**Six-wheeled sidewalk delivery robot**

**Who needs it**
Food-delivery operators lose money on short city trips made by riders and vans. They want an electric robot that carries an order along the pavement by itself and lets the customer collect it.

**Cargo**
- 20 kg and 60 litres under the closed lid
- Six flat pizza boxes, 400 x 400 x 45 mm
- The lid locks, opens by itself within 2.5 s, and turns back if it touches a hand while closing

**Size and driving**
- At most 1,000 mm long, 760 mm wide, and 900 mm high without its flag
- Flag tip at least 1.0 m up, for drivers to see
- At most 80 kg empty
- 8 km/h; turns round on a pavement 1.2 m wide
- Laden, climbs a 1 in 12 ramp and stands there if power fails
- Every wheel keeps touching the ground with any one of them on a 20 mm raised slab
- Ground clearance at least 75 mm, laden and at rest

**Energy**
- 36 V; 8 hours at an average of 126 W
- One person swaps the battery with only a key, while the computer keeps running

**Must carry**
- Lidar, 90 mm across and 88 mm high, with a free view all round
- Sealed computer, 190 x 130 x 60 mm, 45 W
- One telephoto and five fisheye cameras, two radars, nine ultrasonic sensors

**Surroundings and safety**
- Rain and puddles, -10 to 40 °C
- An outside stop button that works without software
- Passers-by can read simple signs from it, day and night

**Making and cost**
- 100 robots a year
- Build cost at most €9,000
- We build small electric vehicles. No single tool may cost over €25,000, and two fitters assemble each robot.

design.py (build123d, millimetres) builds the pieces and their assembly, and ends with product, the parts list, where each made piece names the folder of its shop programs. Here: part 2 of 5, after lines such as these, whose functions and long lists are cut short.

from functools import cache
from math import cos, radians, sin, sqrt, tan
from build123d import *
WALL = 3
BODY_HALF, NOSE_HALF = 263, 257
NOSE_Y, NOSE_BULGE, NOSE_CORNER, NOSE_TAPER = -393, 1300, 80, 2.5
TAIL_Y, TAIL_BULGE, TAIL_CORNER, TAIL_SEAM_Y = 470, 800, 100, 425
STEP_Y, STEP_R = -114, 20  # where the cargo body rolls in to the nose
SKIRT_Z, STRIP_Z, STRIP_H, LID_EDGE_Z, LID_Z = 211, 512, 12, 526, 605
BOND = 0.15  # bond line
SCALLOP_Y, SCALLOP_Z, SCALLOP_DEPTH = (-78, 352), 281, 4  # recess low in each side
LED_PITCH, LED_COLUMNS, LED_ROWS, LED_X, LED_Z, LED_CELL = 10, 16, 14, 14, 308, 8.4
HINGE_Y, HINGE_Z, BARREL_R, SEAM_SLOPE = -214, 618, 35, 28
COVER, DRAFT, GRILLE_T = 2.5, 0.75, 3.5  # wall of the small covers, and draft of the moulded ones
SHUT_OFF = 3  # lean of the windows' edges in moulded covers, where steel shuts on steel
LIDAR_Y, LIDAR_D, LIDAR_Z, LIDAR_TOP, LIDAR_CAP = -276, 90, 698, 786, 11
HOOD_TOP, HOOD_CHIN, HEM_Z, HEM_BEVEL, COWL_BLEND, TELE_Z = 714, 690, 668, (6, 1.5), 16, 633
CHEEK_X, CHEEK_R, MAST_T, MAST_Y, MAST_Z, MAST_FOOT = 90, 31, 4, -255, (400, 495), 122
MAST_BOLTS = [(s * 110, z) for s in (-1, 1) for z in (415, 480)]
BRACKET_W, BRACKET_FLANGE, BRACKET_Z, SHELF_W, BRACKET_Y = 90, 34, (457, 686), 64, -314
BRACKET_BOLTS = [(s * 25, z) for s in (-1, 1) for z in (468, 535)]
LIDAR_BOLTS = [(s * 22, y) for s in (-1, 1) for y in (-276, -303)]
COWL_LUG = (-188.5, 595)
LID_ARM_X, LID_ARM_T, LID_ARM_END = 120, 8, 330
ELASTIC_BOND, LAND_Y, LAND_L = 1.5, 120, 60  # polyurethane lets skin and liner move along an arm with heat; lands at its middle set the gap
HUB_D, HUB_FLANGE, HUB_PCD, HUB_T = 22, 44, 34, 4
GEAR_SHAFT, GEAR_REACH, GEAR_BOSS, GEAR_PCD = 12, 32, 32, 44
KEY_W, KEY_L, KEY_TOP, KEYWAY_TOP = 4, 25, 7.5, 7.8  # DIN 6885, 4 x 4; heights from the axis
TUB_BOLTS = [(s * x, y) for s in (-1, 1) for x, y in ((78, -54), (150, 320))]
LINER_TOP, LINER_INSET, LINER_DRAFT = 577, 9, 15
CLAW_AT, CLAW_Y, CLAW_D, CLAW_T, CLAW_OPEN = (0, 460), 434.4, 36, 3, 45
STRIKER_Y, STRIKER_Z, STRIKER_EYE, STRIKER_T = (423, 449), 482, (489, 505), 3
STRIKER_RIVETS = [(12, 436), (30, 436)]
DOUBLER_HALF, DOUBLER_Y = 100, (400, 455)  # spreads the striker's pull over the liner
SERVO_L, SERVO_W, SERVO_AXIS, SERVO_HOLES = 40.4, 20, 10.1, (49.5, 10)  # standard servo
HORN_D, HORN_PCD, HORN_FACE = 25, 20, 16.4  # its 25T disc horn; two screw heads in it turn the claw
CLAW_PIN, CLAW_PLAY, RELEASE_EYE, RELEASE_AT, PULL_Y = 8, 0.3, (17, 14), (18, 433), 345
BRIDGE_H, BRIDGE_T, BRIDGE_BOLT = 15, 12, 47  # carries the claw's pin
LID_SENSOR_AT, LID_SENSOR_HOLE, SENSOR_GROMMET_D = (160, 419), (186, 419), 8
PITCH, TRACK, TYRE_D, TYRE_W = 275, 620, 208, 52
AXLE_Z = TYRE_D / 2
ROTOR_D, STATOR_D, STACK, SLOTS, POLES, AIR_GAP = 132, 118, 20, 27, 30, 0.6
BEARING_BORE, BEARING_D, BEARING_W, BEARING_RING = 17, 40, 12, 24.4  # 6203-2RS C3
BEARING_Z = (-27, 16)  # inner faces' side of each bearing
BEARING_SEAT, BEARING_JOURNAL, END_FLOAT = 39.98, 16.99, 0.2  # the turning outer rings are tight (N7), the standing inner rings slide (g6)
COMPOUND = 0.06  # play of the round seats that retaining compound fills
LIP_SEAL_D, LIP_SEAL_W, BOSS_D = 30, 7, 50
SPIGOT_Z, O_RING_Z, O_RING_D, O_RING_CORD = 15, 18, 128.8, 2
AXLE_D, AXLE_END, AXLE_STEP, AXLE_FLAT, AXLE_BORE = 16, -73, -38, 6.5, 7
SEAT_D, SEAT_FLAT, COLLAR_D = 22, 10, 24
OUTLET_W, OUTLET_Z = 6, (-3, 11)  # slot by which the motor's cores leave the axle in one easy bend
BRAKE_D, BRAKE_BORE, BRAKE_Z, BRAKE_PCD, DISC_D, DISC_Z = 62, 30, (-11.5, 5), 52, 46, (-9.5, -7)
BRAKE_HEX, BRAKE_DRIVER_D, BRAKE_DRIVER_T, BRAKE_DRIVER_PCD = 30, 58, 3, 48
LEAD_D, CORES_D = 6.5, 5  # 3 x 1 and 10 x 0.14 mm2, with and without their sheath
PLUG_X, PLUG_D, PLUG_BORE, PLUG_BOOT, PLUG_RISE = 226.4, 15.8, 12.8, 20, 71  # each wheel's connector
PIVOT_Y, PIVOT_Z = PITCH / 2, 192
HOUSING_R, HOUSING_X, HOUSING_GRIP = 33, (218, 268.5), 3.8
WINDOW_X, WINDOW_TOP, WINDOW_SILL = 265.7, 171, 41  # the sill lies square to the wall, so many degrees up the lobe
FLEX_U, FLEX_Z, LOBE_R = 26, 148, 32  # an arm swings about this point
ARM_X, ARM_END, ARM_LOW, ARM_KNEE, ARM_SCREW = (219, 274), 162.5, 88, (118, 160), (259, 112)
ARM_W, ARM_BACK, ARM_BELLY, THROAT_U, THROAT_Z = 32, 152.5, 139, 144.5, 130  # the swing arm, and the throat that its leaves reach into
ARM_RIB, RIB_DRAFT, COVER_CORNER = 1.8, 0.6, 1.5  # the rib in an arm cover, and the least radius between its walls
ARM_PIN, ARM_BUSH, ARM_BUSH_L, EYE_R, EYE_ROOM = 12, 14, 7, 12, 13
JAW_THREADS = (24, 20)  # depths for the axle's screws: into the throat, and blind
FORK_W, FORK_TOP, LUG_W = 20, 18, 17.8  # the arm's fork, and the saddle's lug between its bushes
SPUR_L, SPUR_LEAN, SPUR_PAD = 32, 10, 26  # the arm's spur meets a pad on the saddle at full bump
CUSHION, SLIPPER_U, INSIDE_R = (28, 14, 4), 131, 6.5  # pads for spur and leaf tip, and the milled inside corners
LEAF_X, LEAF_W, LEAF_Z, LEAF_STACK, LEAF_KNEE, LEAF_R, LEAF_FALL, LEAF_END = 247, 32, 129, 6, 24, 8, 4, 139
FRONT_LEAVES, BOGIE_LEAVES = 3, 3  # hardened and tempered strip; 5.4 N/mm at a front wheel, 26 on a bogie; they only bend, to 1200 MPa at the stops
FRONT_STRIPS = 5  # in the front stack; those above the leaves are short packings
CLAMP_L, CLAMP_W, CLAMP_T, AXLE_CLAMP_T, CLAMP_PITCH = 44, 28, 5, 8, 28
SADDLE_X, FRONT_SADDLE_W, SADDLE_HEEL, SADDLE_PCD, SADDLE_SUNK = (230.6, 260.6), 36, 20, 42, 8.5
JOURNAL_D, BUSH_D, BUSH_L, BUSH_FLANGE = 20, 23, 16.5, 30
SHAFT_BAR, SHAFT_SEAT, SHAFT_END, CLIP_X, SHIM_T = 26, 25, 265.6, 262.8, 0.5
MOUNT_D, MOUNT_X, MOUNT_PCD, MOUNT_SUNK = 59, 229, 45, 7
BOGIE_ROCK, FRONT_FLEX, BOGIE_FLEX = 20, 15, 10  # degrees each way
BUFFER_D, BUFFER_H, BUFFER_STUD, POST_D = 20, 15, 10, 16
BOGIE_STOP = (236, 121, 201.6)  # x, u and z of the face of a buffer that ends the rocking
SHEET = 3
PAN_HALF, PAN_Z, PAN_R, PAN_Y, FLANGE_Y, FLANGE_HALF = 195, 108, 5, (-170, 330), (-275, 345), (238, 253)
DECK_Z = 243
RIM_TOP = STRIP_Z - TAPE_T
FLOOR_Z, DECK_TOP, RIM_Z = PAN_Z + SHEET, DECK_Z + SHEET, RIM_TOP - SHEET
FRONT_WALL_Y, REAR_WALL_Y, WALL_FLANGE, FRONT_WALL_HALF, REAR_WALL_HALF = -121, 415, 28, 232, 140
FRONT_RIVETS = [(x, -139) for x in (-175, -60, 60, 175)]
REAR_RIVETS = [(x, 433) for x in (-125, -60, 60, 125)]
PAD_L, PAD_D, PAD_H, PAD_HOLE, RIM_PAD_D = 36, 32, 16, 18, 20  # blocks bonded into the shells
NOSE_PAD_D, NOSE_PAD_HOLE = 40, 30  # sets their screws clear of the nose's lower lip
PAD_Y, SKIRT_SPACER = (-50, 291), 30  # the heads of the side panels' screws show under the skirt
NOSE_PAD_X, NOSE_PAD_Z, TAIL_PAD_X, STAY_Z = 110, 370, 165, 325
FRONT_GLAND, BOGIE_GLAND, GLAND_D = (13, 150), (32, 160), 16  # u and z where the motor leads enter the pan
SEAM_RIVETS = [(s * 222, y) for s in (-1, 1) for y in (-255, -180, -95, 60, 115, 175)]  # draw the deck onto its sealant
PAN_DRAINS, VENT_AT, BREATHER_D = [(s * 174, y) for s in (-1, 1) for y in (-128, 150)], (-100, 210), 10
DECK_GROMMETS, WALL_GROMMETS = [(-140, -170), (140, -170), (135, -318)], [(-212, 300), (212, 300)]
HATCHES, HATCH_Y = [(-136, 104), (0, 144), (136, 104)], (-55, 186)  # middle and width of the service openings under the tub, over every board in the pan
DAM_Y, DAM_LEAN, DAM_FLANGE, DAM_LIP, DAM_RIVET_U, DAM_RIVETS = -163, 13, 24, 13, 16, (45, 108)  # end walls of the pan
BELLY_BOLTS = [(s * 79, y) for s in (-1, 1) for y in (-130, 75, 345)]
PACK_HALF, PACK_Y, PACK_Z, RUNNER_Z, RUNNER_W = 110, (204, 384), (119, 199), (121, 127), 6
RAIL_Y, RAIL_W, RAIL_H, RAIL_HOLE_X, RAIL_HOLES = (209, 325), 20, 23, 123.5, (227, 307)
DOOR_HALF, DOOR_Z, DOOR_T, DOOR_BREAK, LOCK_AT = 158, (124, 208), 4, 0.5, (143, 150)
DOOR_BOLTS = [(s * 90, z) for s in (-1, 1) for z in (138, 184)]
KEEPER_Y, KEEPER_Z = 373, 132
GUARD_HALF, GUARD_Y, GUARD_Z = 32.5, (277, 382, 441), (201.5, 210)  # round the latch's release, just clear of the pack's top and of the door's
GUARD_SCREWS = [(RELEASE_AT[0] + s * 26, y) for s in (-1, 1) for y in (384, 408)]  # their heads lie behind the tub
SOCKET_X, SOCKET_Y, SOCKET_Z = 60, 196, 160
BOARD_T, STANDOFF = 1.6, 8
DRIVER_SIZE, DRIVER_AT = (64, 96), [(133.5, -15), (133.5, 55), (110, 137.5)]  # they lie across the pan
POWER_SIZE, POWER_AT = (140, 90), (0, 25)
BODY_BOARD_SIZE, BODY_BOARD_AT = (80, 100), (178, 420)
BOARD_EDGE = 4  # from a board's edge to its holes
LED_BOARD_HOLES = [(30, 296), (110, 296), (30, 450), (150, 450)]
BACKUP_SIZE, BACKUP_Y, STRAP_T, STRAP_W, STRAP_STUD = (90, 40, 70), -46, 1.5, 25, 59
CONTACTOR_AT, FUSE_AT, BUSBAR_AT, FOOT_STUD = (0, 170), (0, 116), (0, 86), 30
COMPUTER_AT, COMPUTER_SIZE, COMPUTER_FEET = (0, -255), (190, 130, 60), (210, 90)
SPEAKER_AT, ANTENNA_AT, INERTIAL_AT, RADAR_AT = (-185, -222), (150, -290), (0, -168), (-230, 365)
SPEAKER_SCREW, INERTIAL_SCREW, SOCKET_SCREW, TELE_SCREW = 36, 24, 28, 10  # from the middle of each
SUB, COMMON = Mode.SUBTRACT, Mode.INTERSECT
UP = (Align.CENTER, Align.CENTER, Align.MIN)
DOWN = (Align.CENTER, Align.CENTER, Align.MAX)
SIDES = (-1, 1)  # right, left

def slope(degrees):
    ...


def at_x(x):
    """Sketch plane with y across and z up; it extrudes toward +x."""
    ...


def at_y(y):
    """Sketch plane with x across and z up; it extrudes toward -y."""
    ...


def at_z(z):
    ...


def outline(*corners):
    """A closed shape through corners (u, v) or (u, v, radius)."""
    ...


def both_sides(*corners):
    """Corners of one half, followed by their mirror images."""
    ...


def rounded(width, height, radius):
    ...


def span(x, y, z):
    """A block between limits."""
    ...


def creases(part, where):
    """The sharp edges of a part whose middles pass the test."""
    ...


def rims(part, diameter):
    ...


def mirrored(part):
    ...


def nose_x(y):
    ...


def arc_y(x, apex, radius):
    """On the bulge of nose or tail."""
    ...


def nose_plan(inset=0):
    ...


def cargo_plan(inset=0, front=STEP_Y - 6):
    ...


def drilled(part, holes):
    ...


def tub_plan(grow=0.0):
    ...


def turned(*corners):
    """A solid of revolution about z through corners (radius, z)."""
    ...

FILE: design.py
def axle_profile():
    end, journal, shoulder, top = AXLE_D / 2 - 0.01, BEARING_JOURNAL / 2, BEARING_Z[0] + BEARING_W, BEARING_Z[1] + BEARING_W
    seat = (SEAT_D - COMPOUND) / 2
    return [(end - 0.6, AXLE_END), (end, AXLE_END + 0.6), (end, AXLE_STEP), (journal, AXLE_STEP + 1.5), (journal, shoulder), (seat - 0.5, shoulder), (seat, shoulder + 0.5), (seat, STACK / 2),
            (COLLAR_D / 2, STACK / 2), (COLLAR_D / 2, BEARING_Z[1]), (journal, BEARING_Z[1]), (journal, top - 0.6), (journal - 0.6, top)]


def make_axle():
    """Its flats face +x: one for the clamp, one for the stator."""
    with BuildPart() as axle:
        add(turned((0, AXLE_END), *axle_profile(), (0, axle_profile()[-1][1])))
        add(span((AXLE_FLAT, 20), (-20, 20), (AXLE_END, AXLE_STEP - 2)), mode=SUB)
        add(span((SEAT_FLAT, 20), (-20, 20), (BEARING_Z[0] + BEARING_W, STACK / 2)), mode=SUB)
        with Locations((0, 0, AXLE_END)):
            Cylinder(AXLE_BORE / 2, OUTLET_Z[0] - AXLE_END, align=UP, mode=SUB)
        with Locations((0, 0, OUTLET_Z[0])):
            Cone(AXLE_BORE / 2, 0, 1.3, align=UP, mode=SUB)  # the drill's point
        with BuildSketch(at_x(-1)):
            with Locations((0, sum(OUTLET_Z) / 2)):
                SlotCenterToCenter(OUTLET_Z[1] - OUTLET_Z[0], OUTLET_W, 90)
        extrude(amount=COLLAR_D, mode=SUB)
    return axle.part


# ---------------------------------------------------------------- suspension; origins lie on the middle line of the leaves


def bent_section(corners, thickness, radius):
    """Sheet that lies to the left of a line through the corners, bent to an inside radius."""
    ways = [(Vector(b) - Vector(a)).normalized() for a, b in zip(corners, corners[1:])]
    near, far = [], []
    for corner, before, after in zip(corners, [ways[0], *ways], [*ways, ways[-1]]):
        across = Vector(-before.Y - after.Y, before.X + after.X) * (thickness / (1 + before.dot(after)))
        turn = before.cross(after).Z
        radii = [(), ()] if abs(turn) < 1e-9 else [(radius + thickness,), (radius,)][:: 1 if turn > 0 else -1]
        near.append((*corner, *radii[0]))
        far.append((corner[0] + across.X, corner[1] + across.Y, *radii[1]))
    return outline(*near, *far[::-1])


def leaf_z(u):
    """The underside of the lowest leaf, as the laden robot holds it."""
    return LEAF_Z - (u - LEAF_KNEE) * slope(LEAF_FALL)


def leaf(count, both_ways):
    """One of a stack of that many; it reaches toward -y."""
    half = [(-LEAF_END, leaf_z(LEAF_END) - LEAF_Z), (-LEAF_KNEE, 0)]
    with BuildPart() as spring:
        extrude(Plane.YZ * bent_section(both_sides(*half) if both_ways else [*half, (CLAMP_L / 2, 0)], LEAF_STACK / count, LEAF_R), LEAF_W / 2, both=True)
        with GridLocations(0, CLAMP_PITCH, 1, 2):
            Hole(3.3, LEAF_STACK)
    return spring.part


def make_front_leaf():
    return leaf(FRONT_STRIPS, False)


def make_bogie_leaf():
    return leaf(BOGIE_LEAVES, True)


def clamp_plate(thickness, hole, cover_screw):
    with BuildPart() as plate:
        with BuildSketch():
            RectangleRounded(CLAMP_W, CLAMP_L, 3)
            with GridLocations(0, CLAMP_PITCH, 1, 2):
                Circle(hole / 2, mode=SUB)
            if cover_screw:
                Circle(2, mode=SUB)
        extrude(amount=thickness)
    return plate.part


def make_leaf_packing():
    return clamp_plate(LEAF_STACK / FRONT_STRIPS, 6.6, False)


def make_clamp_plate():
    return clamp_plate(CLAMP_T, 6.6, True)


def make_axle_clamp_plate():
    return clamp_plate(AXLE_CLAMP_T, 8.5, False)


SADDLE_FOOT = LEAF_Z + LEAF_STACK - PIVOT_Z
JAW_Z = AXLE_Z - AXLE_FLAT + 1  # the clamp plate stands 1 mm clear of the jaw and bears on the axle's flat


def about_pin(u, z, turn=0.0):
    """A point given from an arm's pin and turned about it, as seen from the pivot."""
    at = Vector(FLEX_U, FLEX_Z - PIVOT_Z) + Vector(u, z).rotate(Axis.Z, turn)
    return at.X, at.Y


def saddle_flank(travel, reach):
    """From the foot upward: the lug's chin meets the floor of the fork at full droop, and the flank carries the pad for full bump."""
    lean = travel - SPUR_LEAN
    return [(SADDLE_HEEL, SADDLE_FOOT), (*about_pin(EYE_ROOM, -9, -travel), 1.5), about_pin(EYE_ROOM, -2, -travel), (*about_pin(EYE_R - 0.5, 9.5), 11),
            (*about_pin(-CUSHION[2], 13.5, lean), INSIDE_R), about_pin(-CUSHION[2], reach, lean)]


def fork_room(way):
    """Cut from both faces of a saddle, for the cheeks of the fork."""
    nose, z, reach = FLEX_U - EYE_ROOM * sqrt(2), FLEX_Z - PIVOT_Z, 40
    return outline((way * nose, z, EYE_ROOM), (way * (nose + reach), z - reach), (way * (nose + reach), z + reach))


def bogie_saddle_outline():
    with BuildSketch() as shape:
        Circle(FLEX_U - CUSHION[2])
        add(outline(*both_sides(*saddle_flank(BOGIE_FLEX, PIVOT_Z - FLEX_Z))))
    return shape.sketch


def front_saddle_outline():
    r, flank = MOUNT_D / 2, [(-c[0], *c[1:]) for c in saddle_flank(FRONT_FLEX, 80)]
    with BuildSketch() as shape:
        Circle(r)
        Rectangle(4 * r, 4 * r, align=(Align.CENTER, Align.MAX))
        add(outline(*flank, (r + 10, r + 10), (r, 0), (CLAMP_L / 2, SADDLE_FOOT, 2)), mode=COMMON)
    return shape.sketch


def saddle(shape, faces, ways):
    with BuildPart() as part:
        extrude(at_x(faces[0]) * shape, faces[1] - faces[0], dir=(1, 0, 0))
        for way in ways:
            for side in SIDES:
                extrude(at_x(side * LUG_W / 2) * fork_room(way), ARM_W, dir=(side, 0, 0), mode=SUB)
            with Locations((0, way * FLEX_U, FLEX_Z - PIVOT_Z)):
                Cylinder(ARM_PIN / 2, 60, rotation=(0, 90, 0), mode=SUB)
        chamfer(rims(part, ARM_PIN), 0.4)
        with Locations((0, 0, SADDLE_FOOT)), GridLocations(0, CLAMP_PITCH, 1, 2):
            Cylinder(3, 18, align=UP, mode=SUB)
    return part.part


def make_bogie_saddle():
    with BuildPart() as bogie:
        add(saddle(bogie_saddle_outline(), [x - LEAF_X for x in SADDLE_X], SIDES))
        Cylinder(BUSH_D / 2, 60, rotation=(0, 90, 0), mode=SUB)
        chamfer(rims(bogie, BUSH_D), 0.5)
    return bogie.part


def make_front_saddle():
    half = FRONT_SADDLE_W / 2
    with BuildPart() as front:
        add(saddle(front_saddle_outline(), (-half, half), [-1]))
        Cylinder(JOURNAL_D / 2, 60, rotation=(0, 90, 0), mode=SUB)
        chamfer(rims(front, JOURNAL_D), 0.5)
        with Locations(*[Plane((side * half, 0, j * SADDLE_PCD / 2), z_dir=(side, 0, 0)) for side in SIDES for j in SIDES]):
            CounterBoreHole(4.25, 7, SADDLE_SUNK, FRONT_SADDLE_W)  # from both faces, so that one saddle suits both sides
    return front.part


def swing_arm_outline():
    """From the spur along the back, round the jaw that holds the axle, through the throat and along the belly."""
    near, far, lean = PIVOT_Y - CLAMP_L / 2, PIVOT_Y + CLAMP_L / 2, -SPUR_LEAN
    shelf = lambda u: (u, leaf_z(u) - CUSHION[2] / cos(radians(LEAF_FALL)))
    body = [(48, ARM_BACK + 8, 10), (92, ARM_BACK, 60), (124, ARM_BACK, 10), (far, THROAT_Z + 2, 6), (far, JAW_Z, 1), (near, JAW_Z, 1), (*shelf(near), 2),
            (*shelf(THROAT_U), INSIDE_R), (THROAT_U, THROAT_Z, INSIDE_R), (68, ARM_BELLY, 60), (48, ARM_BELLY, 30)]
    with BuildSketch() as shape:
        add(outline(about_pin(0, -EYE_R, 8), about_pin(0, 0), (*about_pin(0, SPUR_L, lean), 1), (*about_pin(4, SPUR_L, lean), 3), *[(c[0], c[1] - PIVOT_Z, *c[2:]) for c in body]))
        with Locations(about_pin(0, 0)):
            Circle(EYE_R)
        fillet(shape.vertices().sort_by_distance((*about_pin(0, EYE_R, lean), 0))[0], INSIDE_R)
        with Locations((PIVOT_Y, AXLE_Z - PIVOT_Z)):
            Circle(AXLE_D / 2, mode=SUB)
            Rectangle(AXLE_D, AXLE_D, align=(Align.CENTER, Align.MAX), mode=SUB)
    return shape.sketch


def fork_floor():
    pin_u, pin_z = about_pin(0, 0)
    return at_y(pin_u + EYE_ROOM) * outline(*both_sides((FORK_W / 2, pin_z - 2 * EYE_R), (FORK_W / 2, pin_z + FORK_TOP, INSIDE_R - 1)))


def make_swing_arm():
    """Holds its wheel upright against load and skidding; the origin lies on the pivot, and it reaches toward +y."""
    with BuildPart() as arm:
        extrude(Plane.YZ * swing_arm_outline(), ARM_W / 2, both=True)
        with Locations((0, *about_pin(0, 0))):
            Cylinder(ARM_BUSH / 2, 60, rotation=(0, 90, 0), mode=SUB)
        chamfer(rims(arm, ARM_BUSH), 0.5)
        extrude(fork_floor(), 40, mode=SUB)
        for way, depth in zip(SIDES, JAW_THREADS):
            with Locations((0, PIVOT_Y + way * CLAMP_PITCH / 2, JAW_Z - PIVOT_Z)):
                Cylinder(4, depth, align=UP, mode=SUB)
        with Locations(*[Plane((side * (ARM_SCREW[0] - LEAF_X), PIVOT_Y + CLAMP_L / 2, ARM_SCREW[1] - PIVOT_Z), z_dir=(0, 1, 0)) for side in SIDES]):
            Hole(2, 10.5)  # two, so that one arm suits both sides
    return arm.part


def housing_outline(inset=0.0):
    """A rounded triangle about the pivot: round on top, with a lobe round each arm's pin."""
    low = FLEX_Z - PIVOT_Z
    reach = Vector(FLEX_U, low).length
    lean = Vector(FLEX_U, low).normalized() * ((HOUSING_R - LOBE_R) / reach)
    out = lean + Vector(-low, FLEX_U).normalized() * sqrt(1 - lean.length**2)
    top, lobe = HOUSING_R - inset, LOBE_R - inset
    a, b, c = out * top, Vector(FLEX_U, low) + out * lobe, Vector(FLEX_U, low - lobe)
    flip = lambda p: Vector(-p.X, p.Y)
    with BuildSketch() as shape:
        with BuildLine():
            ThreePointArc(flip(a), (0, top), a)
            Line(a, b)
            ThreePointArc(b, (FLEX_U + lobe, low), c)
            Line(c, flip(c))
            ThreePointArc(flip(c), (-FLEX_U - lobe, low), flip(b))
            Line(flip(b), flip(a))
        make_face()
    return shape.sketch


HOUSING_FLOOR, HOUSING_SEAT = FLEX_Z - PIVOT_Z - LOBE_R, LEAF_Z - CLAMP_T - PIVOT_Z


@cache
def housing_hull(inset=0.0):
    inner, outer = (x - LEAF_X for x in HOUSING_X)
    with BuildPart() as hull:
        extrude(at_x(inner) * housing_outline(inset - (outer - inner) / 2 * slope(DRAFT)), outer - inner - inset, dir=(1, 0, 0), taper=DRAFT)
        fillet(hull.faces().sort_by(Axis.X)[-1].edges(), 3.5 - inset)
    return hull.part


def housing_pocket():
    """Cored from below for the screw and its key."""
    with BuildPart() as pocket:
        with BuildSketch(at_z(HOUSING_SEAT - HOUSING_GRIP)):
            with Locations((7, 0)):
                SlotCenterToCenter(14, 8)
        extrude(amount=70, dir=(0, 0, -1), taper=-DRAFT)
        with Locations((0, 0, HOUSING_SEAT)):
            Cylinder(2.25, HOUSING_GRIP, align=DOWN)
    return pocket.part


def housing_windows():
    """For arms, leaves and motor leads; they widen toward the open side."""
    sill, top, deep = [about_pin(0, -LOBE_R - reach, WINDOW_SILL) for reach in (-8, 12)], WINDOW_TOP - PIVOT_Z, WINDOW_X - HOUSING_X[0] + 1
    with BuildPart() as windows:
        extrude(at_x(WINDOW_X - LEAF_X) * outline(*sill, (70, sill[1][1]), (70, top), (sill[0][0], top)), deep, dir=(-1, 0, 0))
        draft(windows.faces().filter_by(Axis.X, reverse=True), at_x(WINDOW_X - LEAF_X), SHUT_OFF)
        mirror(about=Plane.XZ)
    return windows.part


def make_pivot_housing():
    inner, outer = (x - LEAF_X for x in HOUSING_X)
    with BuildPart() as housing:
        add(housing_hull())
        add(housing_hull(COVER), mode=SUB)
        add(housing_windows(), mode=SUB)
        plan = outline((-6.5, -6.2, 5), (outer - 2, -6.8), (outer - 2, 6.8), (-6.5, 6.2, 5))
        seat = lambda x: (x, HOUSING_SEAT + (x - CLAMP_W / 2 + 3) * slope(DRAFT))
        boss = extrude(Plane.XZ * outline((inner, HOUSING_FLOOR), (outer, HOUSING_FLOOR), seat(outer), seat(inner)), 10, both=True, mode=Mode.PRIVATE)
        add(boss & extrude(Plane.XY * plan, 90, both=True, mode=Mode.PRIVATE) & housing_hull(1))
        add(housing_pocket(), mode=SUB)
    return housing.part


def arm_outline(inset=0.0):
    (knee_u, knee_z), low = ARM_KNEE, ARM_LOW - 4 * inset
    end = lambda z: ARM_END - inset * 1.1 + (ARM_SCREW[1] - z) * slope(DRAFT)
    return outline((20, 182 - inset), (knee_u, knee_z - inset, 30 - inset), (end(136), 136 - inset * 0.5, 9 - inset), (end(low), low), (knee_u - 2, low, 20), (20, 122 - 4 * inset))


@cache
def arm_hull(inset=0.0):
    """For an arm that reaches toward +y on the left; z = 0 is the ground."""
    (inner, outer), lean = (x - LEAF_X for x in ARM_X), 70 * slope(DRAFT)
    with BuildPart() as hull:
        extrude(Plane.YZ * arm_outline(inset), 40, both=True)
        extrude(Plane.XZ * outline((inner + inset - lean, 60), (outer - inset + lean, 60), (outer - inset - lean, 200), (inner + inset + lean, 200)), 200, both=True, mode=COMMON)
        for side, r in ((-1, 8), (1, 3.5)):
            fillet(creases(hull.part, lambda p: side * p.X > 20 and p.Y > 21 and (p.Z > 130 or p.Y > ARM_END - 4)), max(r - inset, COVER_CORNER))
    return hull.part


def arm_gap():
    """The cover swings clear of the pivot housing."""
    gap = Pos(0, PIVOT_Z) * housing_outline(-1.5)
    return gap + gap.rotate(Axis((FLEX_U, FLEX_Z, 0), (0, 0, 1)), -FRONT_FLEX)


def axle_slot():
    """It widens downward."""
    half, deep = BEARING_BORE / 2 + 1.5, 30
    return at_x(20) * Pos(PIVOT_Y, AXLE_Z + half) * outline(*both_sides((half + deep * slope(SHUT_OFF), -deep), (half, 0, half - 0.5)))


def arm_hollow():
    """A rib with rounded roots crosses it under the knee, and takes the bump stop's load to the swing arm."""
    rib, half = ARM_KNEE[0] - 2, lambda z: ARM_RIB / 2 + (z - ARM_BACK) * slope(RIB_DRAFT)
    with BuildPart() as hollow:
        add(arm_hull(COVER))
        extrude(Plane.YZ * Pos(rib, 0) * outline(*both_sides(*[(half(z), z) for z in (70, 170)])), 40, both=True, mode=SUB)
        fillet(creases(hollow.part, lambda p: abs(p.Y - rib) < ARM_RIB and p.Z > ARM_LOW), COVER / 2)
        add(arm_hull(COVER) & span((-40, 40), (rib - 5, rib + 5), (70, ARM_BACK)))
    return hollow.part


@cache
def arm_shell():
    with BuildPart() as cover:
        add(arm_hull())
        add(arm_hollow(), mode=SUB)
        extrude(Plane.YZ * arm_gap(), 40, both=True, mode=SUB)
        extrude(axle_slot(), 10, dir=(1, 0, 0), mode=SUB)
    return cover.part


@cache
def make_arm_cover():
    return drilled(arm_shell(), [(Plane((ARM_SCREW[0] - LEAF_X, ARM_END, ARM_SCREW[1]), z_dir=(0, 1, 0)).location, 4.5)])


def make_mirrored_arm_cover():
    return mirrored(make_arm_cover())


def mount_profile():
    r, bore, length = MOUNT_D / 2, SHAFT_SEAT / 2, MOUNT_X - PAN_HALF
    return [(bore + 0.4, 0), (r - 0.5, 0), (r, 0.5), (r, length - 0.5), (r - 0.5, length), (bore + 0.4, length), (bore, length - 0.4), (bore, 0.4)]


def make_shaft_mount():
    with BuildPart() as mount:
        add(turned(*mount_profile()))
        with Locations((0, 0, MOUNT_X - PAN_HALF)):
            with PolarLocations(MOUNT_PCD / 2, 4, 45):
                CounterBoreHole(3.3, 5.5, MOUNT_SUNK)
            with PolarLocations(SADDLE_PCD / 2, 2):
                Hole(4, 22)
    return mount.part


def shaft_end_profile():
    seat, journal = (SHAFT_SEAT - COMPOUND) / 2, JOURNAL_D / 2 - 0.02
    return [(SHAFT_BAR / 2, PAN_HALF), (seat, PAN_HALF), (seat, MOUNT_X - 1), (seat - 0.5, MOUNT_X), (journal, MOUNT_X), (journal, CLIP_X), (9.5, CLIP_X), (9.5, CLIP_X + 1.3), (journal, CLIP_X + 1.3),
            (journal, SHAFT_END - 0.4), (journal - 0.4, SHAFT_END)]  # the groove is for DIN 471, 20 mm


def make_cross_shaft():
    end = [*shaft_end_profile(), (0, SHAFT_END)]
    return turned(*[(r, -z) for r, z in end[::-1]], *end)


POST_L = round(DECK_Z - SHEET - BOGIE_STOP[2] - BUFFER_H, 1)


def make_bogie_stop_post():
    r = POST_D / 2
    return turned((3, 0), (r - 0.5, 0), (r, 0.5), (r, POST_L - 0.5), (r - 0.5, POST_L), (3, POST_L))  # M6 right through


# ---------------------------------------------------------------- frame


def holes(plane, *sets, depth=SHEET):
    """Cutters for sets of holes (diameter, places) through a sheet that lies behind the plane."""
    with BuildPart() as cutters:
        with BuildSketch(plane):
            for d, places in sets:
                with Locations(*places):
                    Circle(d / 2)
        extrude(amount=-depth)
    return cutters.part


def board_holes(size, at=(0, 0)):
    return [(at[0] + i * (size[0] / 2 - BOARD_EDGE), at[1] + j * (size[1] / 2 - BOARD_EDGE)) for i in SIDES for j in SIDES]


def pair(at, half):
    return [(at[0] - half, at[1]), (at[0] + half, at[1])]


def circle_of(centre, diameter, count, start):
    return [(centre[0] + diameter / 2 * cos(radians(start + 360 * k / count)), centre[1] + diameter / 2 * sin(radians(start + 360 * k / count))) for k in range(count)]


DRIVERS = [(side * x, y) for side in SIDES for x, y in DRIVER_AT]
FLOOR_STANDOFFS = [p for at in DRIVERS for p in board_holes(DRIVER_SIZE[::-1], at)] + board_holes(POWER_SIZE, POWER_AT)
FLOOR_STUDS = pair((0, BACKUP_Y), STRAP_STUD) + [p for at in (CONTACTOR_AT, FUSE_AT) for p in pair(at, FOOT_STUD)] + pair(BUSBAR_AT, 2 * FOOT_STUD)
RAIL_BOLTS = [(side * RAIL_HOLE_X, y) for side in SIDES for y in RAIL_HOLES]
GLANDS = [(pivot + way * u, z) for pivot, way, (u, z) in ((-PIVOT_Y, -1, FRONT_GLAND), (PIVOT_Y, -1, BOGIE_GLAND), (PIVOT_Y, 1, BOGIE_GLAND))]
STOPS = [(side * BOGIE_STOP[0], PIVOT_Y + way * BOGIE_STOP[1], BOGIE_STOP[2]) for side in SIDES for way in SIDES]
PAD_INSET, SKIRT_INSET, NOSE_INSET, RIM_INSET = (WALL + BOND + reach for reach in (PAD_HOLE, PAD_D - PAD_HOLE, NOSE_PAD_HOLE, RIM_PAD_D / 2))
LOW_PADS = [(side * (BODY_HALF - SCALLOP_DEPTH - SKIRT_INSET), y) for side in SIDES for y in PAD_Y]
HIGH_PADS = [(side * (BODY_HALF - RIM_INSET), y) for side in SIDES for y in PAD_Y]
NOSE_PADS = [(side * NOSE_PAD_X, arc_y(NOSE_PAD_X, NOSE_Y + NOSE_INSET + 0.15, NOSE_BULGE - NOSE_INSET)) for side in SIDES]
TAIL_PADS = [(side * TAIL_PAD_X, arc_y(TAIL_PAD_X, TAIL_Y - RIM_INSET - 0.2, TAIL_BULGE - RIM_INSET)) for side in SIDES]
FLANK_PADS = [(side * (nose_x(FRONT_WALL_Y - SHEET - PAD_H) - PAD_INSET), NOSE_PAD_Z) for side in SIDES]
DECK_SCREWS = [(COMPUTER_AT[0] + i * COMPUTER_FEET[0] / 2, COMPUTER_AT[1] + j * COMPUTER_FEET[1] / 2) for i in SIDES for j in SIDES] + [(SPEAKER_AT[0], SPEAKER_AT[1] + j * SPEAKER_SCREW) for j in SIDES] + pair(INERTIAL_AT, INERTIAL_SCREW)
SERVO_MIDDLE = (CLAW_AT[0], CLAW_AT[1] + SERVO_AXIS - SERVO_L / 2)
SERVO_BOLTS = [(SERVO_MIDDLE[0] + i * SERVO_HOLES[1] / 2, SERVO_MIDDLE[1] + j * SERVO_HOLES[0] / 2) for i in SIDES for j in SIDES]
DAMS = [Pos(0, DAM_Y, FLOOR_Z + 0.8) * Rot(DAM_LEAN, 0, 0) * Rot(0, 0, 180), Pos(0, SOCKET_Y - SHEET, FLOOR_Z)]
DAM_RIVET_AT = [tuple((place * Pos(0, DAM_RIVET_U, z)).position)[1:] for place in DAMS for z in DAM_RIVETS]


def make_pan():
    (front, rear), (lip_front, lip_rear), (narrow, wide) = PAN_Y, FLANGE_Y, FLANGE_HALF
    low, high, half = PAN_Z + PAN_R + SHEET + 12, DECK_Z - PAN_R - SHEET - 12, DOOR_HALF + 2
    with BuildPart() as pan:
        extrude(Plane.XZ * bent_section([(-wide, DECK_Z - SHEET), (-PAN_HALF, DECK_Z - SHEET), (-PAN_HALF, PAN_Z), (PAN_HALF, PAN_Z), (PAN_HALF, DECK_Z - SHEET), (wide, DECK_Z - SHEET)], SHEET, PAN_R), 400, both=True)
        extrude(Plane.YZ * outline((front, 90), (rear, 90), (rear, high - 20), (lip_rear, high), (lip_rear, 260), (lip_front, 260), (lip_front, high), (front, low)), 300, both=True, mode=COMMON)
        extrude(at_z(90) * outline(*both_sides((narrow, lip_front, 5), (narrow, STEP_Y + 10), (wide, STEP_Y + 30), (wide, lip_rear, 5))), 200, mode=COMMON)
        extrude(at_z(PAN_Z) * outline(*both_sides((half, rear), (half, KEEPER_Y - 12))), SHEET)
        extrude(at_x(half - 32) * bent_section([(rear, PAN_Z), (KEEPER_Y + SHEET, PAN_Z), (KEEPER_Y + SHEET, KEEPER_Z)], SHEET, PAN_R), 32, dir=(1, 0, 0))  # keeper of the battery lock
        add(holes(at_z(FLOOR_Z), (4.2, FLOOR_STANDOFFS), (4, FLOOR_STUDS), (6.4, BELLY_BOLTS), (BREATHER_D, PAN_DRAINS)), mode=SUB)
        with Locations(*[Plane((x, y, PAN_Z), z_dir=(0, 0, -1)) for x, y in RAIL_BOLTS]):
            CounterSinkHole(2.25, 4.5, SHEET, 90)
        add(holes(at_z(DECK_Z), (6.6, [p[:2] for p in STOPS]), (5.5, LOW_PADS), (5.1, SEAM_RIVETS)), mode=SUB)
        pivots = [(y, PIVOT_Z) for y in (-PIVOT_Y, PIVOT_Y)]
        add(holes(at_x(PAN_HALF), (SHAFT_BAR + 1, pivots), (8.7, [p for at in pivots for p in circle_of(at, MOUNT_PCD, 4, 45)]), (GLAND_D + 0.3, GLANDS), (5.1, DAM_RIVET_AT), depth=2 * PAN_HALF), mode=SUB)
    return pan.part

def make_deck():
    narrow, wide = FLANGE_HALF
    with BuildPart() as deck:
        with BuildSketch(at_z(DECK_Z)):
            add(nose_plan(WALL + 2))
            add(cargo_plan(WALL + 6))
            add(outline(*both_sides((170, -400), (narrow - 4, -310), (narrow, -270), (narrow, STEP_Y + 10), (wide, STEP_Y + 30), (wide, 500))), mode=COMMON)
            for x, width in HATCHES:  # the tub's floor closes them on a cord of butyl
                with Locations((x, sum(HATCH_Y) / 2)):
                    RectangleRounded(width, HATCH_Y[1] - HATCH_Y[0], 10, mode=SUB)
        extrude(amount=SHEET)
        add(holes(at_z(DECK_TOP), (6.6, [p[:2] for p in STOPS]), (5.5, LOW_PADS + NOSE_PADS), (5.1, FRONT_RIVETS + REAR_RIVETS + SEAM_RIVETS), (6.4, TUB_BOLTS), (5.4, DECK_SCREWS), (20, DECK_GROMMETS), (3.2, [RELEASE_AT]), (3.4, GUARD_SCREWS)), mode=SUB)
    return deck.part


def bulkhead_blank(y, way, half):
    """A channel whose web begins at y and whose flanges point along way."""
    line = [(y + way * WALL_FLANGE, RIM_Z), (y, RIM_Z), (y, DECK_TOP), (y + way * WALL_FLANGE, DECK_TOP)]
    with BuildPart() as wall:
        extrude(Plane.YZ * bent_section(line[::way], SHEET, SHEET), half, both=True)
        for z in (DECK_TOP + SHEET, RIM_Z):
            add(holes(at_z(z), (5.1, FRONT_RIVETS if way < 0 else REAR_RIVETS)), mode=SUB)
    return wall.part


def make_front_bulkhead():
    face, ear = at_y(FRONT_WALL_Y - SHEET), FRONT_WALL_HALF + 12
    with BuildPart() as wall:
        add(bulkhead_blank(FRONT_WALL_Y, -1, FRONT_WALL_HALF))
        extrude(face * outline(*both_sides((ear, NOSE_PAD_Z - 25, 5), (ear, NOSE_PAD_Z + 25, 5))), -SHEET)
        with BuildSketch(face):
            with Locations((0, 325)):
                RectangleRounded(340, 80, 25)
            with Locations((0, 440)):
                RectangleRounded(130, 80, 25)
            with Locations((-178, 440)):
                RectangleRounded(66, 80, 25)
        extrude(amount=-SHEET, mode=SUB)
        add(holes(face, (8.7, MAST_BOLTS), (5.5, FLANK_PADS), (4.2, board_holes(BODY_BOARD_SIZE, BODY_BOARD_AT)), (20, WALL_GROMMETS)), mode=SUB)
    return wall.part


def make_rear_bulkhead():
    face = at_y(REAR_WALL_Y)
    with BuildPart() as wall:
        add(bulkhead_blank(REAR_WALL_Y, 1, REAR_WALL_HALF))
        extrude(face * outline(*both_sides((16, RIM_Z - 14, 3), (16, RIM_Z + 10))), -2 * WALL_FLANGE, mode=SUB)  # the striker passes here
        with BuildSketch(face):
            with Locations(SERVO_MIDDLE):
                Rectangle(SERVO_W + 0.6, SERVO_L + 0.6)
            with Locations(*pair((0, 385), 98)):  # for the stop button and the main switch
                RectangleRounded(52, 186, 12)
        extrude(amount=-SHEET, mode=SUB)
        add(holes(face, (3, SERVO_BOLTS), (5.5, [(0, STAY_Z), *pair(CLAW_AT, BRIDGE_BOLT)])), mode=SUB)
        add(holes(at_z(DECK_TOP + SHEET), (5.1, [RELEASE_AT])), mode=SUB)
    return wall.part


def make_rim_plate():
    front, half = FRONT_WALL_Y - WALL_FLANGE, NOSE_HALF - 12
    with BuildPart() as rim:
        with BuildSketch(at_z(RIM_Z)):
            add(cargo_plan(WALL + 0.5, front))
            add(outline(*both_sides((half, front, 5), (half, STEP_Y), (BODY_HALF + 5, STEP_Y + 30), (BODY_HALF + 5, 500))), mode=COMMON)
            add(tub_plan(WALL + 3.5), mode=SUB)
            add(outline(*both_sides((14, STRIKER_Y[0] - 2, 3), (14, STRIKER_Y[1] + 9, 3))), mode=SUB)
            with Locations(*FRONT_RIVETS, *REAR_RIVETS):
                Circle(2.55, mode=SUB)
            with Locations(LID_SENSOR_HOLE):
                Circle(SENSOR_GROMMET_D / 2, mode=SUB)
        extrude(amount=SHEET)
        with Locations(*[(x, y, RIM_TOP) for x, y in HIGH_PADS + TAIL_PADS]):
            CounterSinkHole(2.25, 4.5, SHEET, 90)
    return rim.part


def panel_block(thread, depth, reach):
    """One of its faces across x is bonded to a shell."""
    with BuildPart() as block:
        add(span((reach - depth, reach), (-PAD_L / 2, PAD_L / 2), (0, PAD_H)))
        Cylinder(thread / 2, PAD_H, align=UP, mode=SUB)
    return block.part


def make_panel_block():
    return panel_block(5, PAD_D, PAD_HOLE)


def make_nose_block():
    return panel_block(5, NOSE_PAD_D, NOSE_PAD_HOLE)


def make_rim_block():
    return panel_block(4, RIM_PAD_D, RIM_PAD_D / 2)


STAY_L = round(TAIL_Y - WALL - BOND - 0.05 - REAR_WALL_Y - SHEET, 1)


def make_rear_stay():
    with BuildPart() as stay:
        Box(RIM_PAD_D, PAD_H, STAY_L, align=UP)
        Cylinder(2.5, 16, align=UP, mode=SUB)
    return stay.part


def make_mast():
    """Carries the lid's hinge and the lidar."""
    (low, high), foot = MAST_Z, FRONT_WALL_Y - SHEET
    plan = [(-MAST_FOOT, foot - MAST_T), (-CHEEK_X, foot - MAST_T), (-CHEEK_X, MAST_Y), (CHEEK_X, MAST_Y), (CHEEK_X, foot - MAST_T), (MAST_FOOT, foot - MAST_T)]
    with BuildPart() as mast:
        extrude(at_z(low) * bent_section(plan, MAST_T, MAST_T), 300)
        with BuildSketch(Plane.YZ):
            add(outline((-100, low), (-195, low), (-235, 455), (-270, 455), (-270, 548), (HINGE_Y - CHEEK_R, 548), (HINGE_Y - CHEEK_R, HINGE_Z), (HINGE_Y + CHEEK_R, HINGE_Z), (HINGE_Y + CHEEK_R, 535), (-158, high), (-100, high)))
            with Locations((HINGE_Y, HINGE_Z)):
                Circle(CHEEK_R)
        extrude(amount=200, both=True, mode=COMMON)
        hinge = [(HINGE_Y, HINGE_Z)]
        add(holes(at_x(MAST_T - CHEEK_X), (GEAR_BOSS + 0.2, hinge), (5.5, circle_of(hinge[0], GEAR_PCD, 4, 45)), (4, [COWL_LUG]), depth=MAST_T), mode=SUB)
        add(span((-CHEEK_X, MAST_T - CHEEK_X), (HINGE_Y - 6.5, HINGE_Y + 6.5), (HINGE_Z, 700)), mode=SUB)  # the motor's shaft drops in here
        add(holes(at_x(CHEEK_X), (14, hinge), (4, [COWL_LUG]), depth=MAST_T), mode=SUB)
        add(holes(at_y(foot - MAST_T), (6.6, MAST_BOLTS), depth=MAST_T), mode=SUB)
        add(holes(at_y(MAST_Y), (6.4, BRACKET_BOLTS), depth=MAST_T), mode=SUB)
    return mast.part


def make_lidar_bracket():
    """A channel, with the lidar's shelf bent from its web."""
    (low, high), half, edge = BRACKET_Z, BRACKET_W / 2, MAST_Y - BRACKET_FLANGE
    with BuildPart() as bracket:
        extrude(at_z(low) * bent_section([(half, edge), (half, MAST_Y), (-half, MAST_Y), (-half, edge)], MAST_T, MAST_T), high - low)
        extrude(Plane.YZ * bent_section([(MAST_Y, low), (MAST_Y, LIDAR_Z), (BRACKET_Y, LIDAR_Z)], MAST_T, MAST_T), SHELF_W / 2, both=True)
        add(holes(at_y(MAST_Y - MAST_T), (5.5, BRACKET_BOLTS), (3.4, pair((0, TELE_Z), TELE_SCREW)), depth=MAST_T), mode=SUB)
        add(holes(at_z(LIDAR_Z), (4.5, LIDAR_BOLTS), depth=MAST_T), mode=SUB)
    return bracket.part


def make_battery_rail():
    """Origin on the floor, under the middle of the face toward the battery."""
    length = RAIL_Y[1] - RAIL_Y[0]
    with BuildPart() as rail:
        add(span((0, RAIL_W), (-length / 2, length / 2), (0, RAIL_H)))
        add(span((0, RUNNER_W), (-length, length), (RUNNER_Z[0] - FLOOR_Z, RUNNER_Z[1] + 0.5 - FLOOR_Z)), mode=SUB)
        with Locations(*[(RAIL_HOLE_X - PACK_HALF - 0.5, y - sum(RAIL_Y) / 2, RAIL_H) for y in RAIL_HOLES]):
            Hole(2, RAIL_H)
    return rail.part


def pan_wall(high):
    """Closes an end of the pan, with flanges toward +y; sealant fills its edges and corners"""
    half, web, gap = PAN_HALF - SHEET, PAN_HALF - 3 * SHEET, 2 * SHEET + 2
    with BuildPart() as wall:
        extrude(at_z(gap) * bent_section([(-half, DAM_FLANGE), (-half, 0), (half, 0), (half, DAM_FLANGE)], SHEET, SHEET), high - 2 * gap)
        add(span((-web, web), (0, SHEET), (0, high)))
        add(holes(at_x(half), (5.1, [(DAM_RIVET_U, z) for z in DAM_RIVETS]), depth=2 * half), mode=SUB)
    return wall.part


def make_pan_front_wall():
    return pan_wall(round((DECK_Z - FLOOR_Z - 1) / cos(radians(DAM_LEAN)), 1))


def make_pan_rear_wall():
    """Carries the battery's socket; lips along floor and deck take the push of the pack."""
    high, web, bend, socket = DECK_Z - FLOOR_Z - BOND, PAN_HALF - 3 * SHEET, 2 * SHEET, (SOCKET_X, SOCKET_Z - FLOOR_Z)
    with BuildPart() as wall:
        add(pan_wall(high) & span((-PAN_HALF, PAN_HALF), (0, DAM_FLANGE), (bend, high - bend)))
        extrude(Plane.YZ * bent_section([(DAM_LIP, high), (0, high), (0, 0), (DAM_LIP, 0)], SHEET, SHEET), web - 2, both=True)
        add(holes(at_y(0), (4.5, pair(socket, SOCKET_SCREW)), (26, [socket]), (BREATHER_D, [(VENT_AT[0], VENT_AT[1] - FLOOR_Z)])), mode=SUB)
    return wall.part


def make_backup_strap():
    half, deep, high, end = BACKUP_SIZE[0] / 2 + 0.3, BACKUP_SIZE[1] / 2 + 0.3, BACKUP_SIZE[2], STRAP_STUD + 7
    with BuildPart() as strap:
        extrude(Plane.XZ * bent_section([(-end, 0), (-half, 0), (-half, high), (half, high), (half, 0), (end, 0)], STRAP_T, STRAP_T), STRAP_W / 2, both=True)
        extrude(Plane.YZ * bent_section([(-deep, high - 14), (-deep, high), (deep, high), (deep, high - 14)], STRAP_T, STRAP_T), STRAP_W / 2, both=True)
        add(holes(at_z(STRAP_T), (4.5, pair((0, 0), STRAP_STUD)), depth=STRAP_T), mode=SUB)
    return strap.part


def door_outline():
    """The edges that a hand meets."""
    low, high = DOOR_Z
    with BuildSketch() as shape:
        add(outline(*both_sides((DOOR_HALF, low, 4), (DOOR_HALF, high, 4))))
        with Locations((0, 160)):
            RectangleRounded(114, 18, 4, mode=SUB)  # for the pack's handle
    return shape.sketch


def door_blank():
    with BuildPart() as door:
        with BuildSketch(at_y(PACK_Y[1])):
            add(door_outline())
            with Locations(*DOOR_BOLTS):
                Circle(2.75, mode=SUB)
            add(Pos(*LOCK_AT) * lock_hole(), mode=SUB)
        extrude(amount=-DOOR_T)
    return door.part


def make_battery_door():
    with BuildPart() as door:
        add(door_blank())
        chamfer([edge for face in door.faces().filter_by(Axis.Y) for wire in face.wires().sort_by(SortBy.LENGTH)[-2:] for edge in wire.edges()], DOOR_BREAK)
    return door.part


def lock_hole():
    with BuildSketch() as hole:
        Circle(8.1)
        Rectangle(13.7, 20, mode=COMMON)
    return hole.sketch


# ---------------------------------------------------------------- lid hinge and latch


def make_lid_arm():
    """Runs from the hinge under the skin, to the rear of the lid."""
    top, low = LID_Z - WALL - ELASTIC_BOND, LINER_TOP + ELASTIC_BOND
    with BuildPart() as arm:
        with BuildSketch(at_x(-LID_ARM_T / 2)):
            add(outline((HINGE_Y - 14, HINGE_Z), (HINGE_Y - 4, 556, 14), (-118, 556, 30), (-92, low, 30), (LID_ARM_END, low, 4), (LID_ARM_END, top, 4), (-88, top, 10), (-146, 583, 30), (HINGE_Y + 28, 583, 6), (HINGE_Y + 22, HINGE_Z)))
            with Locations((LAND_Y, (top + low) / 2)):
                RectangleRounded(LAND_L, top - low + 2 * (ELASTIC_BOND - BOND), 1)
            with Locations((HINGE_Y, HINGE_Z)):
                Circle(HUB_FLANGE / 2 + 2)
                Circle(HUB_D / 2, mode=SUB)
                with PolarLocations(HUB_PCD / 2, 3, 90):
                    Circle(2, mode=SUB)
        extrude(amount=LID_ARM_T)
    return arm.part


def hub_profile(driven):
    """z = 0 is the flange's seat on the lid arm."""
    body, reach, pin = HUB_D / 2 - 0.015, LID_ARM_X + LID_ARM_T - CHEEK_X, GEAR_SHAFT / 2 - 0.02
    end = [(body - 0.5, 1.7 - reach), (body, 2.2 - reach)] if driven else [(pin - 0.5, -reach - 8), (pin, -reach - 7.5), (pin, 1.2 - reach), (body - 0.5, 1.2 - reach), (body, 1.7 - reach)]
    return [*end, (body, 0), (HUB_FLANGE / 2, 0), (HUB_FLANGE / 2, HUB_T - 0.5), (HUB_FLANGE / 2 - 0.5, HUB_T)]


def shaft_section(play):
    with BuildSketch() as section:
        Circle(GEAR_SHAFT / 2 + play)
        Rectangle(KEYWAY_TOP, KEY_W + play, align=(Align.MIN, Align.CENTER))
    return section.sketch


def hinge_hub(driven):
    profile = hub_profile(driven)
    with BuildPart() as hub:
        add(turned((0, profile[0][1]), *profile, (0, HUB_T)))
        add(holes(at_z(HUB_T), (4.5, circle_of((0, 0), HUB_PCD, 3, 0)), depth=HUB_T), mode=SUB)
        if driven:
            extrude(shaft_section(0.02), 50, both=True, mode=SUB)
    return hub.part


def make_drive_hub():
    return hinge_hub(True)


def make_hinge_pin():
    return hinge_hub(False)


HORN_BOLTS = circle_of((0, 0), HORN_PCD, 2, 90)


def make_claw():
    """Turns on a pin of its own along z; its finger reaches toward +x through the striker, and its underside is a 17 degree cam that draws the lid 5 mm onto its seal."""
    low = STRIKER_EYE[0] + 0.3 - CLAW_AT[1]
    with BuildPart() as claw:
        with BuildSketch():
            add(outline((-12, -7), (-24, 17, 12), (-19, low + 7, 10), (6, low + 11, 15), (20.5, low + 2.5, 1.5), (18, low - 0.3, 1), (10, low + 0.9, 20), (2, low), (-2, low), (-10, low - 1.5, 4), (-11, 20, 3), (4, 14)))
            Circle(CLAW_D / 2)
            Circle(CLAW_PIN / 2, mode=SUB)
            with PolarLocations(HORN_PCD / 2, 2):
                SlotOverall(7, 6, mode=SUB)  # loose round the horn's screw heads, so that the servo feels torque only
            with Locations((-RELEASE_EYE[0], RELEASE_EYE[1])):
                Circle(1.5, mode=SUB)
        extrude(amount=CLAW_T)
    return claw.part


BRIDGE_Y = CLAW_Y + CLAW_T + CLAW_PLAY


def make_latch_bridge():
    """Straddles servo and claw; the origin lies on the bulkhead, on the claw's axis."""
    under, inner, outer = BRIDGE_Y - REAR_WALL_Y - SHEET, BRIDGE_BOLT - BRIDGE_T / 2, BRIDGE_BOLT + BRIDGE_T / 2
    with BuildPart() as bridge:
        extrude(outline(*both_sides((inner, under, 3), (inner, 0), (outer, 0), (outer, under + BRIDGE_T, 8))), BRIDGE_H / 2, both=True)
        Cylinder(CLAW_PIN / 2, 80, rotation=(90, 0, 0), mode=SUB)
        with Locations(*[Plane((side * BRIDGE_BOLT, 0, 0), z_dir=(0, -1, 0)) for side in SIDES]):
            Hole(2.5, 16)
    return bridge.part


def make_release_guard():
    """Encloses the latch's pull and cable under the deck; it is open only toward the pack, whose top shuts it."""
    (front, step, rear), (low, sill) = GUARD_Y, GUARD_Z
    outer, inner = [(RELEASE_AT[0] - half, RELEASE_AT[0] + half) for half in (GUARD_HALF, GUARD_HALF - COVER)]
    with BuildPart() as guard:
        add(span(outer, (front, rear), (sill, DECK_Z)))
        add(span(outer, (front, step), (low, DECK_Z)))
        add(span(inner, (front + COVER, rear - COVER), (sill + COVER, DECK_Z)), mode=SUB)
        add(span(inner, (front + COVER, step), (low, DECK_Z)), mode=SUB)
        with Locations(*[(x, y, DECK_Z) for x, y in GUARD_SCREWS]):
            Box(9, 9, 8.5, align=DOWN)
            Cylinder(1.15, 7.3, align=DOWN, mode=SUB)
    return guard.part


def make_striker():
    (front, rear), (low, high) = STRIKER_Y, STRIKER_EYE
    with BuildPart() as striker:
        extrude(at_y(rear) * bent_section([(STRIKER_RIVETS[1][0] + 8, LID_EDGE_Z), (-STRIKER_T / 2, LID_EDGE_Z), (-STRIKER_T / 2, STRIKER_Z)], STRIKER_T, STRIKER_T), rear - front, dir=(0, -1, 0))
        extrude(Plane.YZ * outline((front + 6, low, 2), (rear - 6, low, 2), (rear - 6, high, 2), (front + 6, high, 2)), STRIKER_T, both=True, mode=SUB)
        add(holes(at_z(LID_EDGE_Z), (4.1, STRIKER_RIVETS), depth=STRIKER_T), mode=SUB)
    return striker.part


def make_striker_doubler():
    with BuildPart() as doubler:
        extrude(at_z(LID_EDGE_Z + WALL) * outline(*both_sides(*[(DOUBLER_HALF, y, 10) for y in DOUBLER_Y])), SHEET)
        add(holes(at_z(LID_EDGE_Z + WALL + SHEET), (4.1, STRIKER_RIVETS)), mode=SUB)
    return doubler.part


# ---------------------------------------------------------------- boards, bare


def bare_board(size):
    with BuildPart() as board:
        with BuildSketch():
            RectangleRounded(*size, 2)
            with Locations(*board_holes(size)):
                Circle(1.6, mode=SUB)
        extrude(amount=BOARD_T)
    return board.part


def make_wheel_controller():
    return bare_board(DRIVER_SIZE)


def make_power_board():
    return bare_board(POWER_SIZE)


def make_body_board():
    return bare_board(BODY_BOARD_SIZE)


def led_board_corners(side):
    """As seen from the front, with the origin on the robot's middle line at the height of the lowest row."""
    return [(side * x, z - LED_Z) for x, z in ((6, 291), (141, 291), (141, 318), (171, 343), (171, 455), (6, 455))]


def led_board(side):
    with BuildPart() as board:
        with BuildSketch():
            add(outline(*led_board_corners(side)))
            with Locations(*[(side * x, z - LED_Z) for x, z in LED_BOARD_HOLES]):
                Circle(1.6, mode=SUB)
        extrude(amount=BOARD_T)
    return board.part


def make_left_led_board():
    return led_board(1)


def make_right_led_board():
    return led_board(-1)


# ---------------------------------------------------------------- bought: fasteners and bearings


def ring(bore, outside, low, high):
    return turned((bore / 2, low), (outside / 2, low), (outside / 2, high), (bore / 2, high))


@cache
def screw(kind, d, length):
    """The head bears on z = 0; a countersunk one ends there."""
    r, tip = d / 2, [(0, -length), (0.4 * d, -length), (d / 2, 0.1 * d - length)]
    head, high, key = {"ISO4762": {5: (8.5, 5, 4), 6: (10, 6, 5), 8: (13, 8, 6)}, "ISO7380": {4: (7.6, 2.2, 2.5), 5: (9.5, 2.75, 3), 6: (10.5, 3.3, 4), 8: (14, 4.4, 5)},
                       "ISO10642": {3: (6.72, 0, 2), 4: (9, 0, 2.5)}, "ISO7045": {3: (5.6, 2.4, 0)}, "TAPPING": {2.9: (5.5, 2.4, 0)}}[kind][d]
    if kind == "ISO10642":
        top = [(r, r - head / 2), (head / 2, 0)]
    elif kind == "ISO4762":
        top = [(r, 0), (head / 2, 0), (head / 2, high - 0.5), (head / 2 - 0.5, high)]
    else:
        top = [(r, 0), (head / 2, 0), (head / 2, 0.2 * high), (0.36 * head, high, 0.8 * high)]
    with BuildPart() as part:
        add(turned(*tip, *top, (0, high)))
        with BuildSketch(at_z(high)):
            if key:
                RegularPolygon(key / 2, 6, major_radius=False)
            else:
                Rectangle(d, 0.7)
                Rectangle(0.7, d)
        extrude(amount=-0.4 * d, mode=SUB)
    return part.part


def hexagon(flats, bore, low, high):
    with BuildPart() as nut:
        with BuildSketch(at_z(low)):
            RegularPolygon(flats / 2, 6, major_radius=False)
            Circle(bore / 2, mode=SUB)
        extrude(amount=high - low)
    return nut.part


def make_lock_nut():
    with BuildPart() as nut:
        add(hexagon(7, 4, 0, 3.2))
        add(ring(4, 6.4, 3.2, 5))
    return nut.part


@cache
def clinch_nut(d):
    shank, body, high = {4: (5.4, 7.9, 2), 5: (6.4, 8.7, 2), 6: (8.7, 11, 4)}[d]
    return turned((d / 2, -0.9), (shank / 2, -0.9), (shank / 2, 0), (body / 2, 0), (body / 2, high), (d / 2, high))


def make_stud():
    return turned((0, 0), (2, 0), (2, 11.6), (1.6, 12), (0, 12))


def rivet(d, grip):
    r, head, high = d / 2, 0.87 * d, 0.6 * d
    return turned((0, high), (0.7 * head, high, 0.9 * high), (head, 0), (r, 0), (r, -grip), (head, -grip), (0.7 * head, -grip - high, 0.9 * high), (0, -grip - high))


def flanged_bush(bore, outside, length, flange):
    wall = (outside - bore) / 2
    return turned((bore / 2, wall), (flange / 2, wall), (flange / 2, 0), (outside / 2, 0), (outside / 2, wall - length + 0.6), (outside / 2 - 0.2, wall - length), (bore / 2, wall - length))


def make_circlip():
    inner, across = 9.5, 3.8
    with BuildPart() as clip:
        with BuildSketch() as flat:
            with Locations((0, 0.52)):
                Circle(inner + 2.08)
            with Locations(*pair((0, -0.6 * inner), across)):
                Rectangle(4, inner + 4, align=(Align.CENTER, Align.MAX))
            Circle(inner + 4, mode=COMMON)
            Circle(inner, mode=SUB)
            Rectangle(3.6, inner + 8, align=(Align.CENTER, Align.MAX), mode=SUB)
            fillet(flat.vertices(), 0.39)
            with Locations(*pair((0, -sqrt((inner + 2) ** 2 - across**2)), across)):
                Circle(1, mode=SUB)
        extrude(amount=1.2)
    return clip.part


def make_grommet(hole=20):
    """Its cone is pushed through the hole."""
    r, lip = hole / 2, 2.5
    return turned((r - lip, 2, 0.4), (r + lip, 2, 0.8), (r + lip, 0), (r, 0), (r, -SHEET), (r + 0.6, -SHEET), (r - 0.5, -SHEET - 4), (r - lip, -SHEET - 4))


def make_gland():
    seal, thread = LEAD_D / 2 + 0.1, GLAND_D / 2
    with BuildPart() as gland:
        add(turned((5, -8), (thread, -8), (thread, 3.5), (7.6, 3.5), (7.6, 5.5), (10.6, 5.5), (10.6, 19), (7.6, 25, 2), (seal, 25), (seal, 19), (5, 19)))
        add(hexagon(19, GLAND_D, 0, 3.5))
    return gland.part


def make_breather():
    """Drain valve or vent; its cone is pushed through the sheet. Its flap or membrane is left out"""
    r = BREATHER_D / 2
    return turned((0, 1), (r + 2.5, 1, 0.5), (r + 2.5, 0), (r, 0), (r, -SHEET), (r + 0.6, -SHEET), (r - 0.5, -SHEET - 2.5), (0, -SHEET - 2.5))


def make_buffer():
    r = BUFFER_D / 2
    return turned((0, -BUFFER_H), (r - 2, -BUFFER_H, 1.5), (r, 0), (3, 0), (3, BUFFER_STUD), (0, BUFFER_STUD))


def make_cushion():
    with BuildPart() as pad:
        extrude(rounded(*CUSHION[:2], 1), CUSHION[2])
    return pad.part


def pin(d, length):
    r = d / 2
    return turned((0, 0), (r - 0.4, 0), (r, 1.2), (r, length - 1.2), (r - 0.4, length), (0, length))


def make_lip_seal():
    r, out = BEARING_BORE / 2, LIP_SEAL_D / 2
    return turned((r + 1.5, 0), (out - 0.4, 0), (out, 0.7), (out, LIP_SEAL_W), (out - 1.8, LIP_SEAL_W), (out - 1.8, 2), (r + 2.2, 2), (r + 2.5, 6.6), (r + 1.6, 6.6), (r, 5), (r + 1.4, 2))


def make_o_ring():
    with BuildPart() as o_ring:
        Torus(O_RING_D / 2 + O_RING_CORD / 2, O_RING_CORD / 2)
    return o_ring.part


# ---------------------------------------------------------------- bought: motors


@cache
def make_stator():
    """Laminations on a cast carrier, whose bore has the axle's flat."""
    r, root, pocket, hub = STATOR_D / 2, 38, BRAKE_D / 2 + 1, BRAKE_BORE / 2 - 0.05
    with BuildPart() as stator:
        with BuildSketch():
            Circle(root)
            with PolarLocations(root + 9, SLOTS):
                Rectangle(20, 5.5)
            with PolarLocations(r - 1.5, SLOTS):
                Rectangle(3, 11)
            Circle(r, mode=COMMON)
        extrude(amount=STACK / 2, both=True)
        add(turned((0, -STACK), (pocket, -STACK), (pocket, BRAKE_Z[1]), (hub, BRAKE_Z[1]), (hub, -4), (0, -4)), mode=SUB)
        add(span((0, 19), (-4.5, 4.5), (2, STACK)), mode=SUB)  # for the cores
        with BuildSketch():
            Circle(SEAT_D / 2)
            with Locations((SEAT_FLAT + COMPOUND + 5, 0)):
                Rectangle(10, SEAT_D, mode=SUB)
            with PolarLocations(BRAKE_PCD / 2, 3):
                Circle(1.7)
            with PolarLocations(BRAKE_PCD / 2, 1, 60):
                Circle(3)  # for the brake's wires
        extrude(amount=STACK, both=True, mode=SUB)
    return stator.part


def make_brake():
    """Coil, armature and back plate; its springs clamp the disc unless the coil is fed."""
    (low, high), (under, over), bore, room = BRAKE_Z, DISC_Z, BRAKE_BORE / 2, DISC_D / 2 + 0.5
    with BuildPart() as brake:
        add(turned((bore + 3, low), (BRAKE_D / 2, low), (BRAKE_D / 2, high), (bore, high), (bore, over), (room, over), (room, under), (bore + 3, under)))
        with Locations((0, 0, high)), PolarLocations(BRAKE_PCD / 2, 3):
            Hole(1.5, 7)
    return brake.part


def make_brake_disc():
    with BuildPart() as disc:
        add(ring(SEAT_D + 1, DISC_D, *DISC_Z))
        add(hexagon(BRAKE_HEX, SEAT_D + 1, BEARING_Z[0] + BEARING_W + 0.4, DISC_Z[0]))
    return disc.part


def make_wheel_socket():
    """Its shoulder lies on z = 0, and its spigot is potted into the axle."""
    r, spigot, length = PLUG_BORE / 2, (AXLE_BORE - COMPOUND) / 2, TRACK / 2 + AXLE_END - PLUG_X
    return turned((0, -length), (r - 0.5, -length), (r, 0.5 - length), (r, 0), (spigot, 0), (spigot, 10), (0, 10))


def make_wheel_plug():
    """The lead leaves toward +x; the arm cover's wall keeps the plug on."""
    with BuildPart() as elbow:
        add(turned((0, -4.1), (PLUG_D / 2, -4.1, 2), (PLUG_D / 2, 6.3), (0, 6.3)))
        Cylinder(4, PLUG_BOOT, rotation=(0, 90, 0), align=UP)
        Cylinder(PLUG_BORE / 2, 7, align=UP, mode=SUB)
    return elbow.part


def make_winding():
    with BuildPart() as coils:
        with PolarLocations(0, SLOTS):
            add(extrude(at_x(40) * rounded(10.6, STACK + 9, 4), 14.5, dir=(1, 0, 0), mode=Mode.PRIVATE))
        add(make_stator(), mode=SUB)
    return coils.part
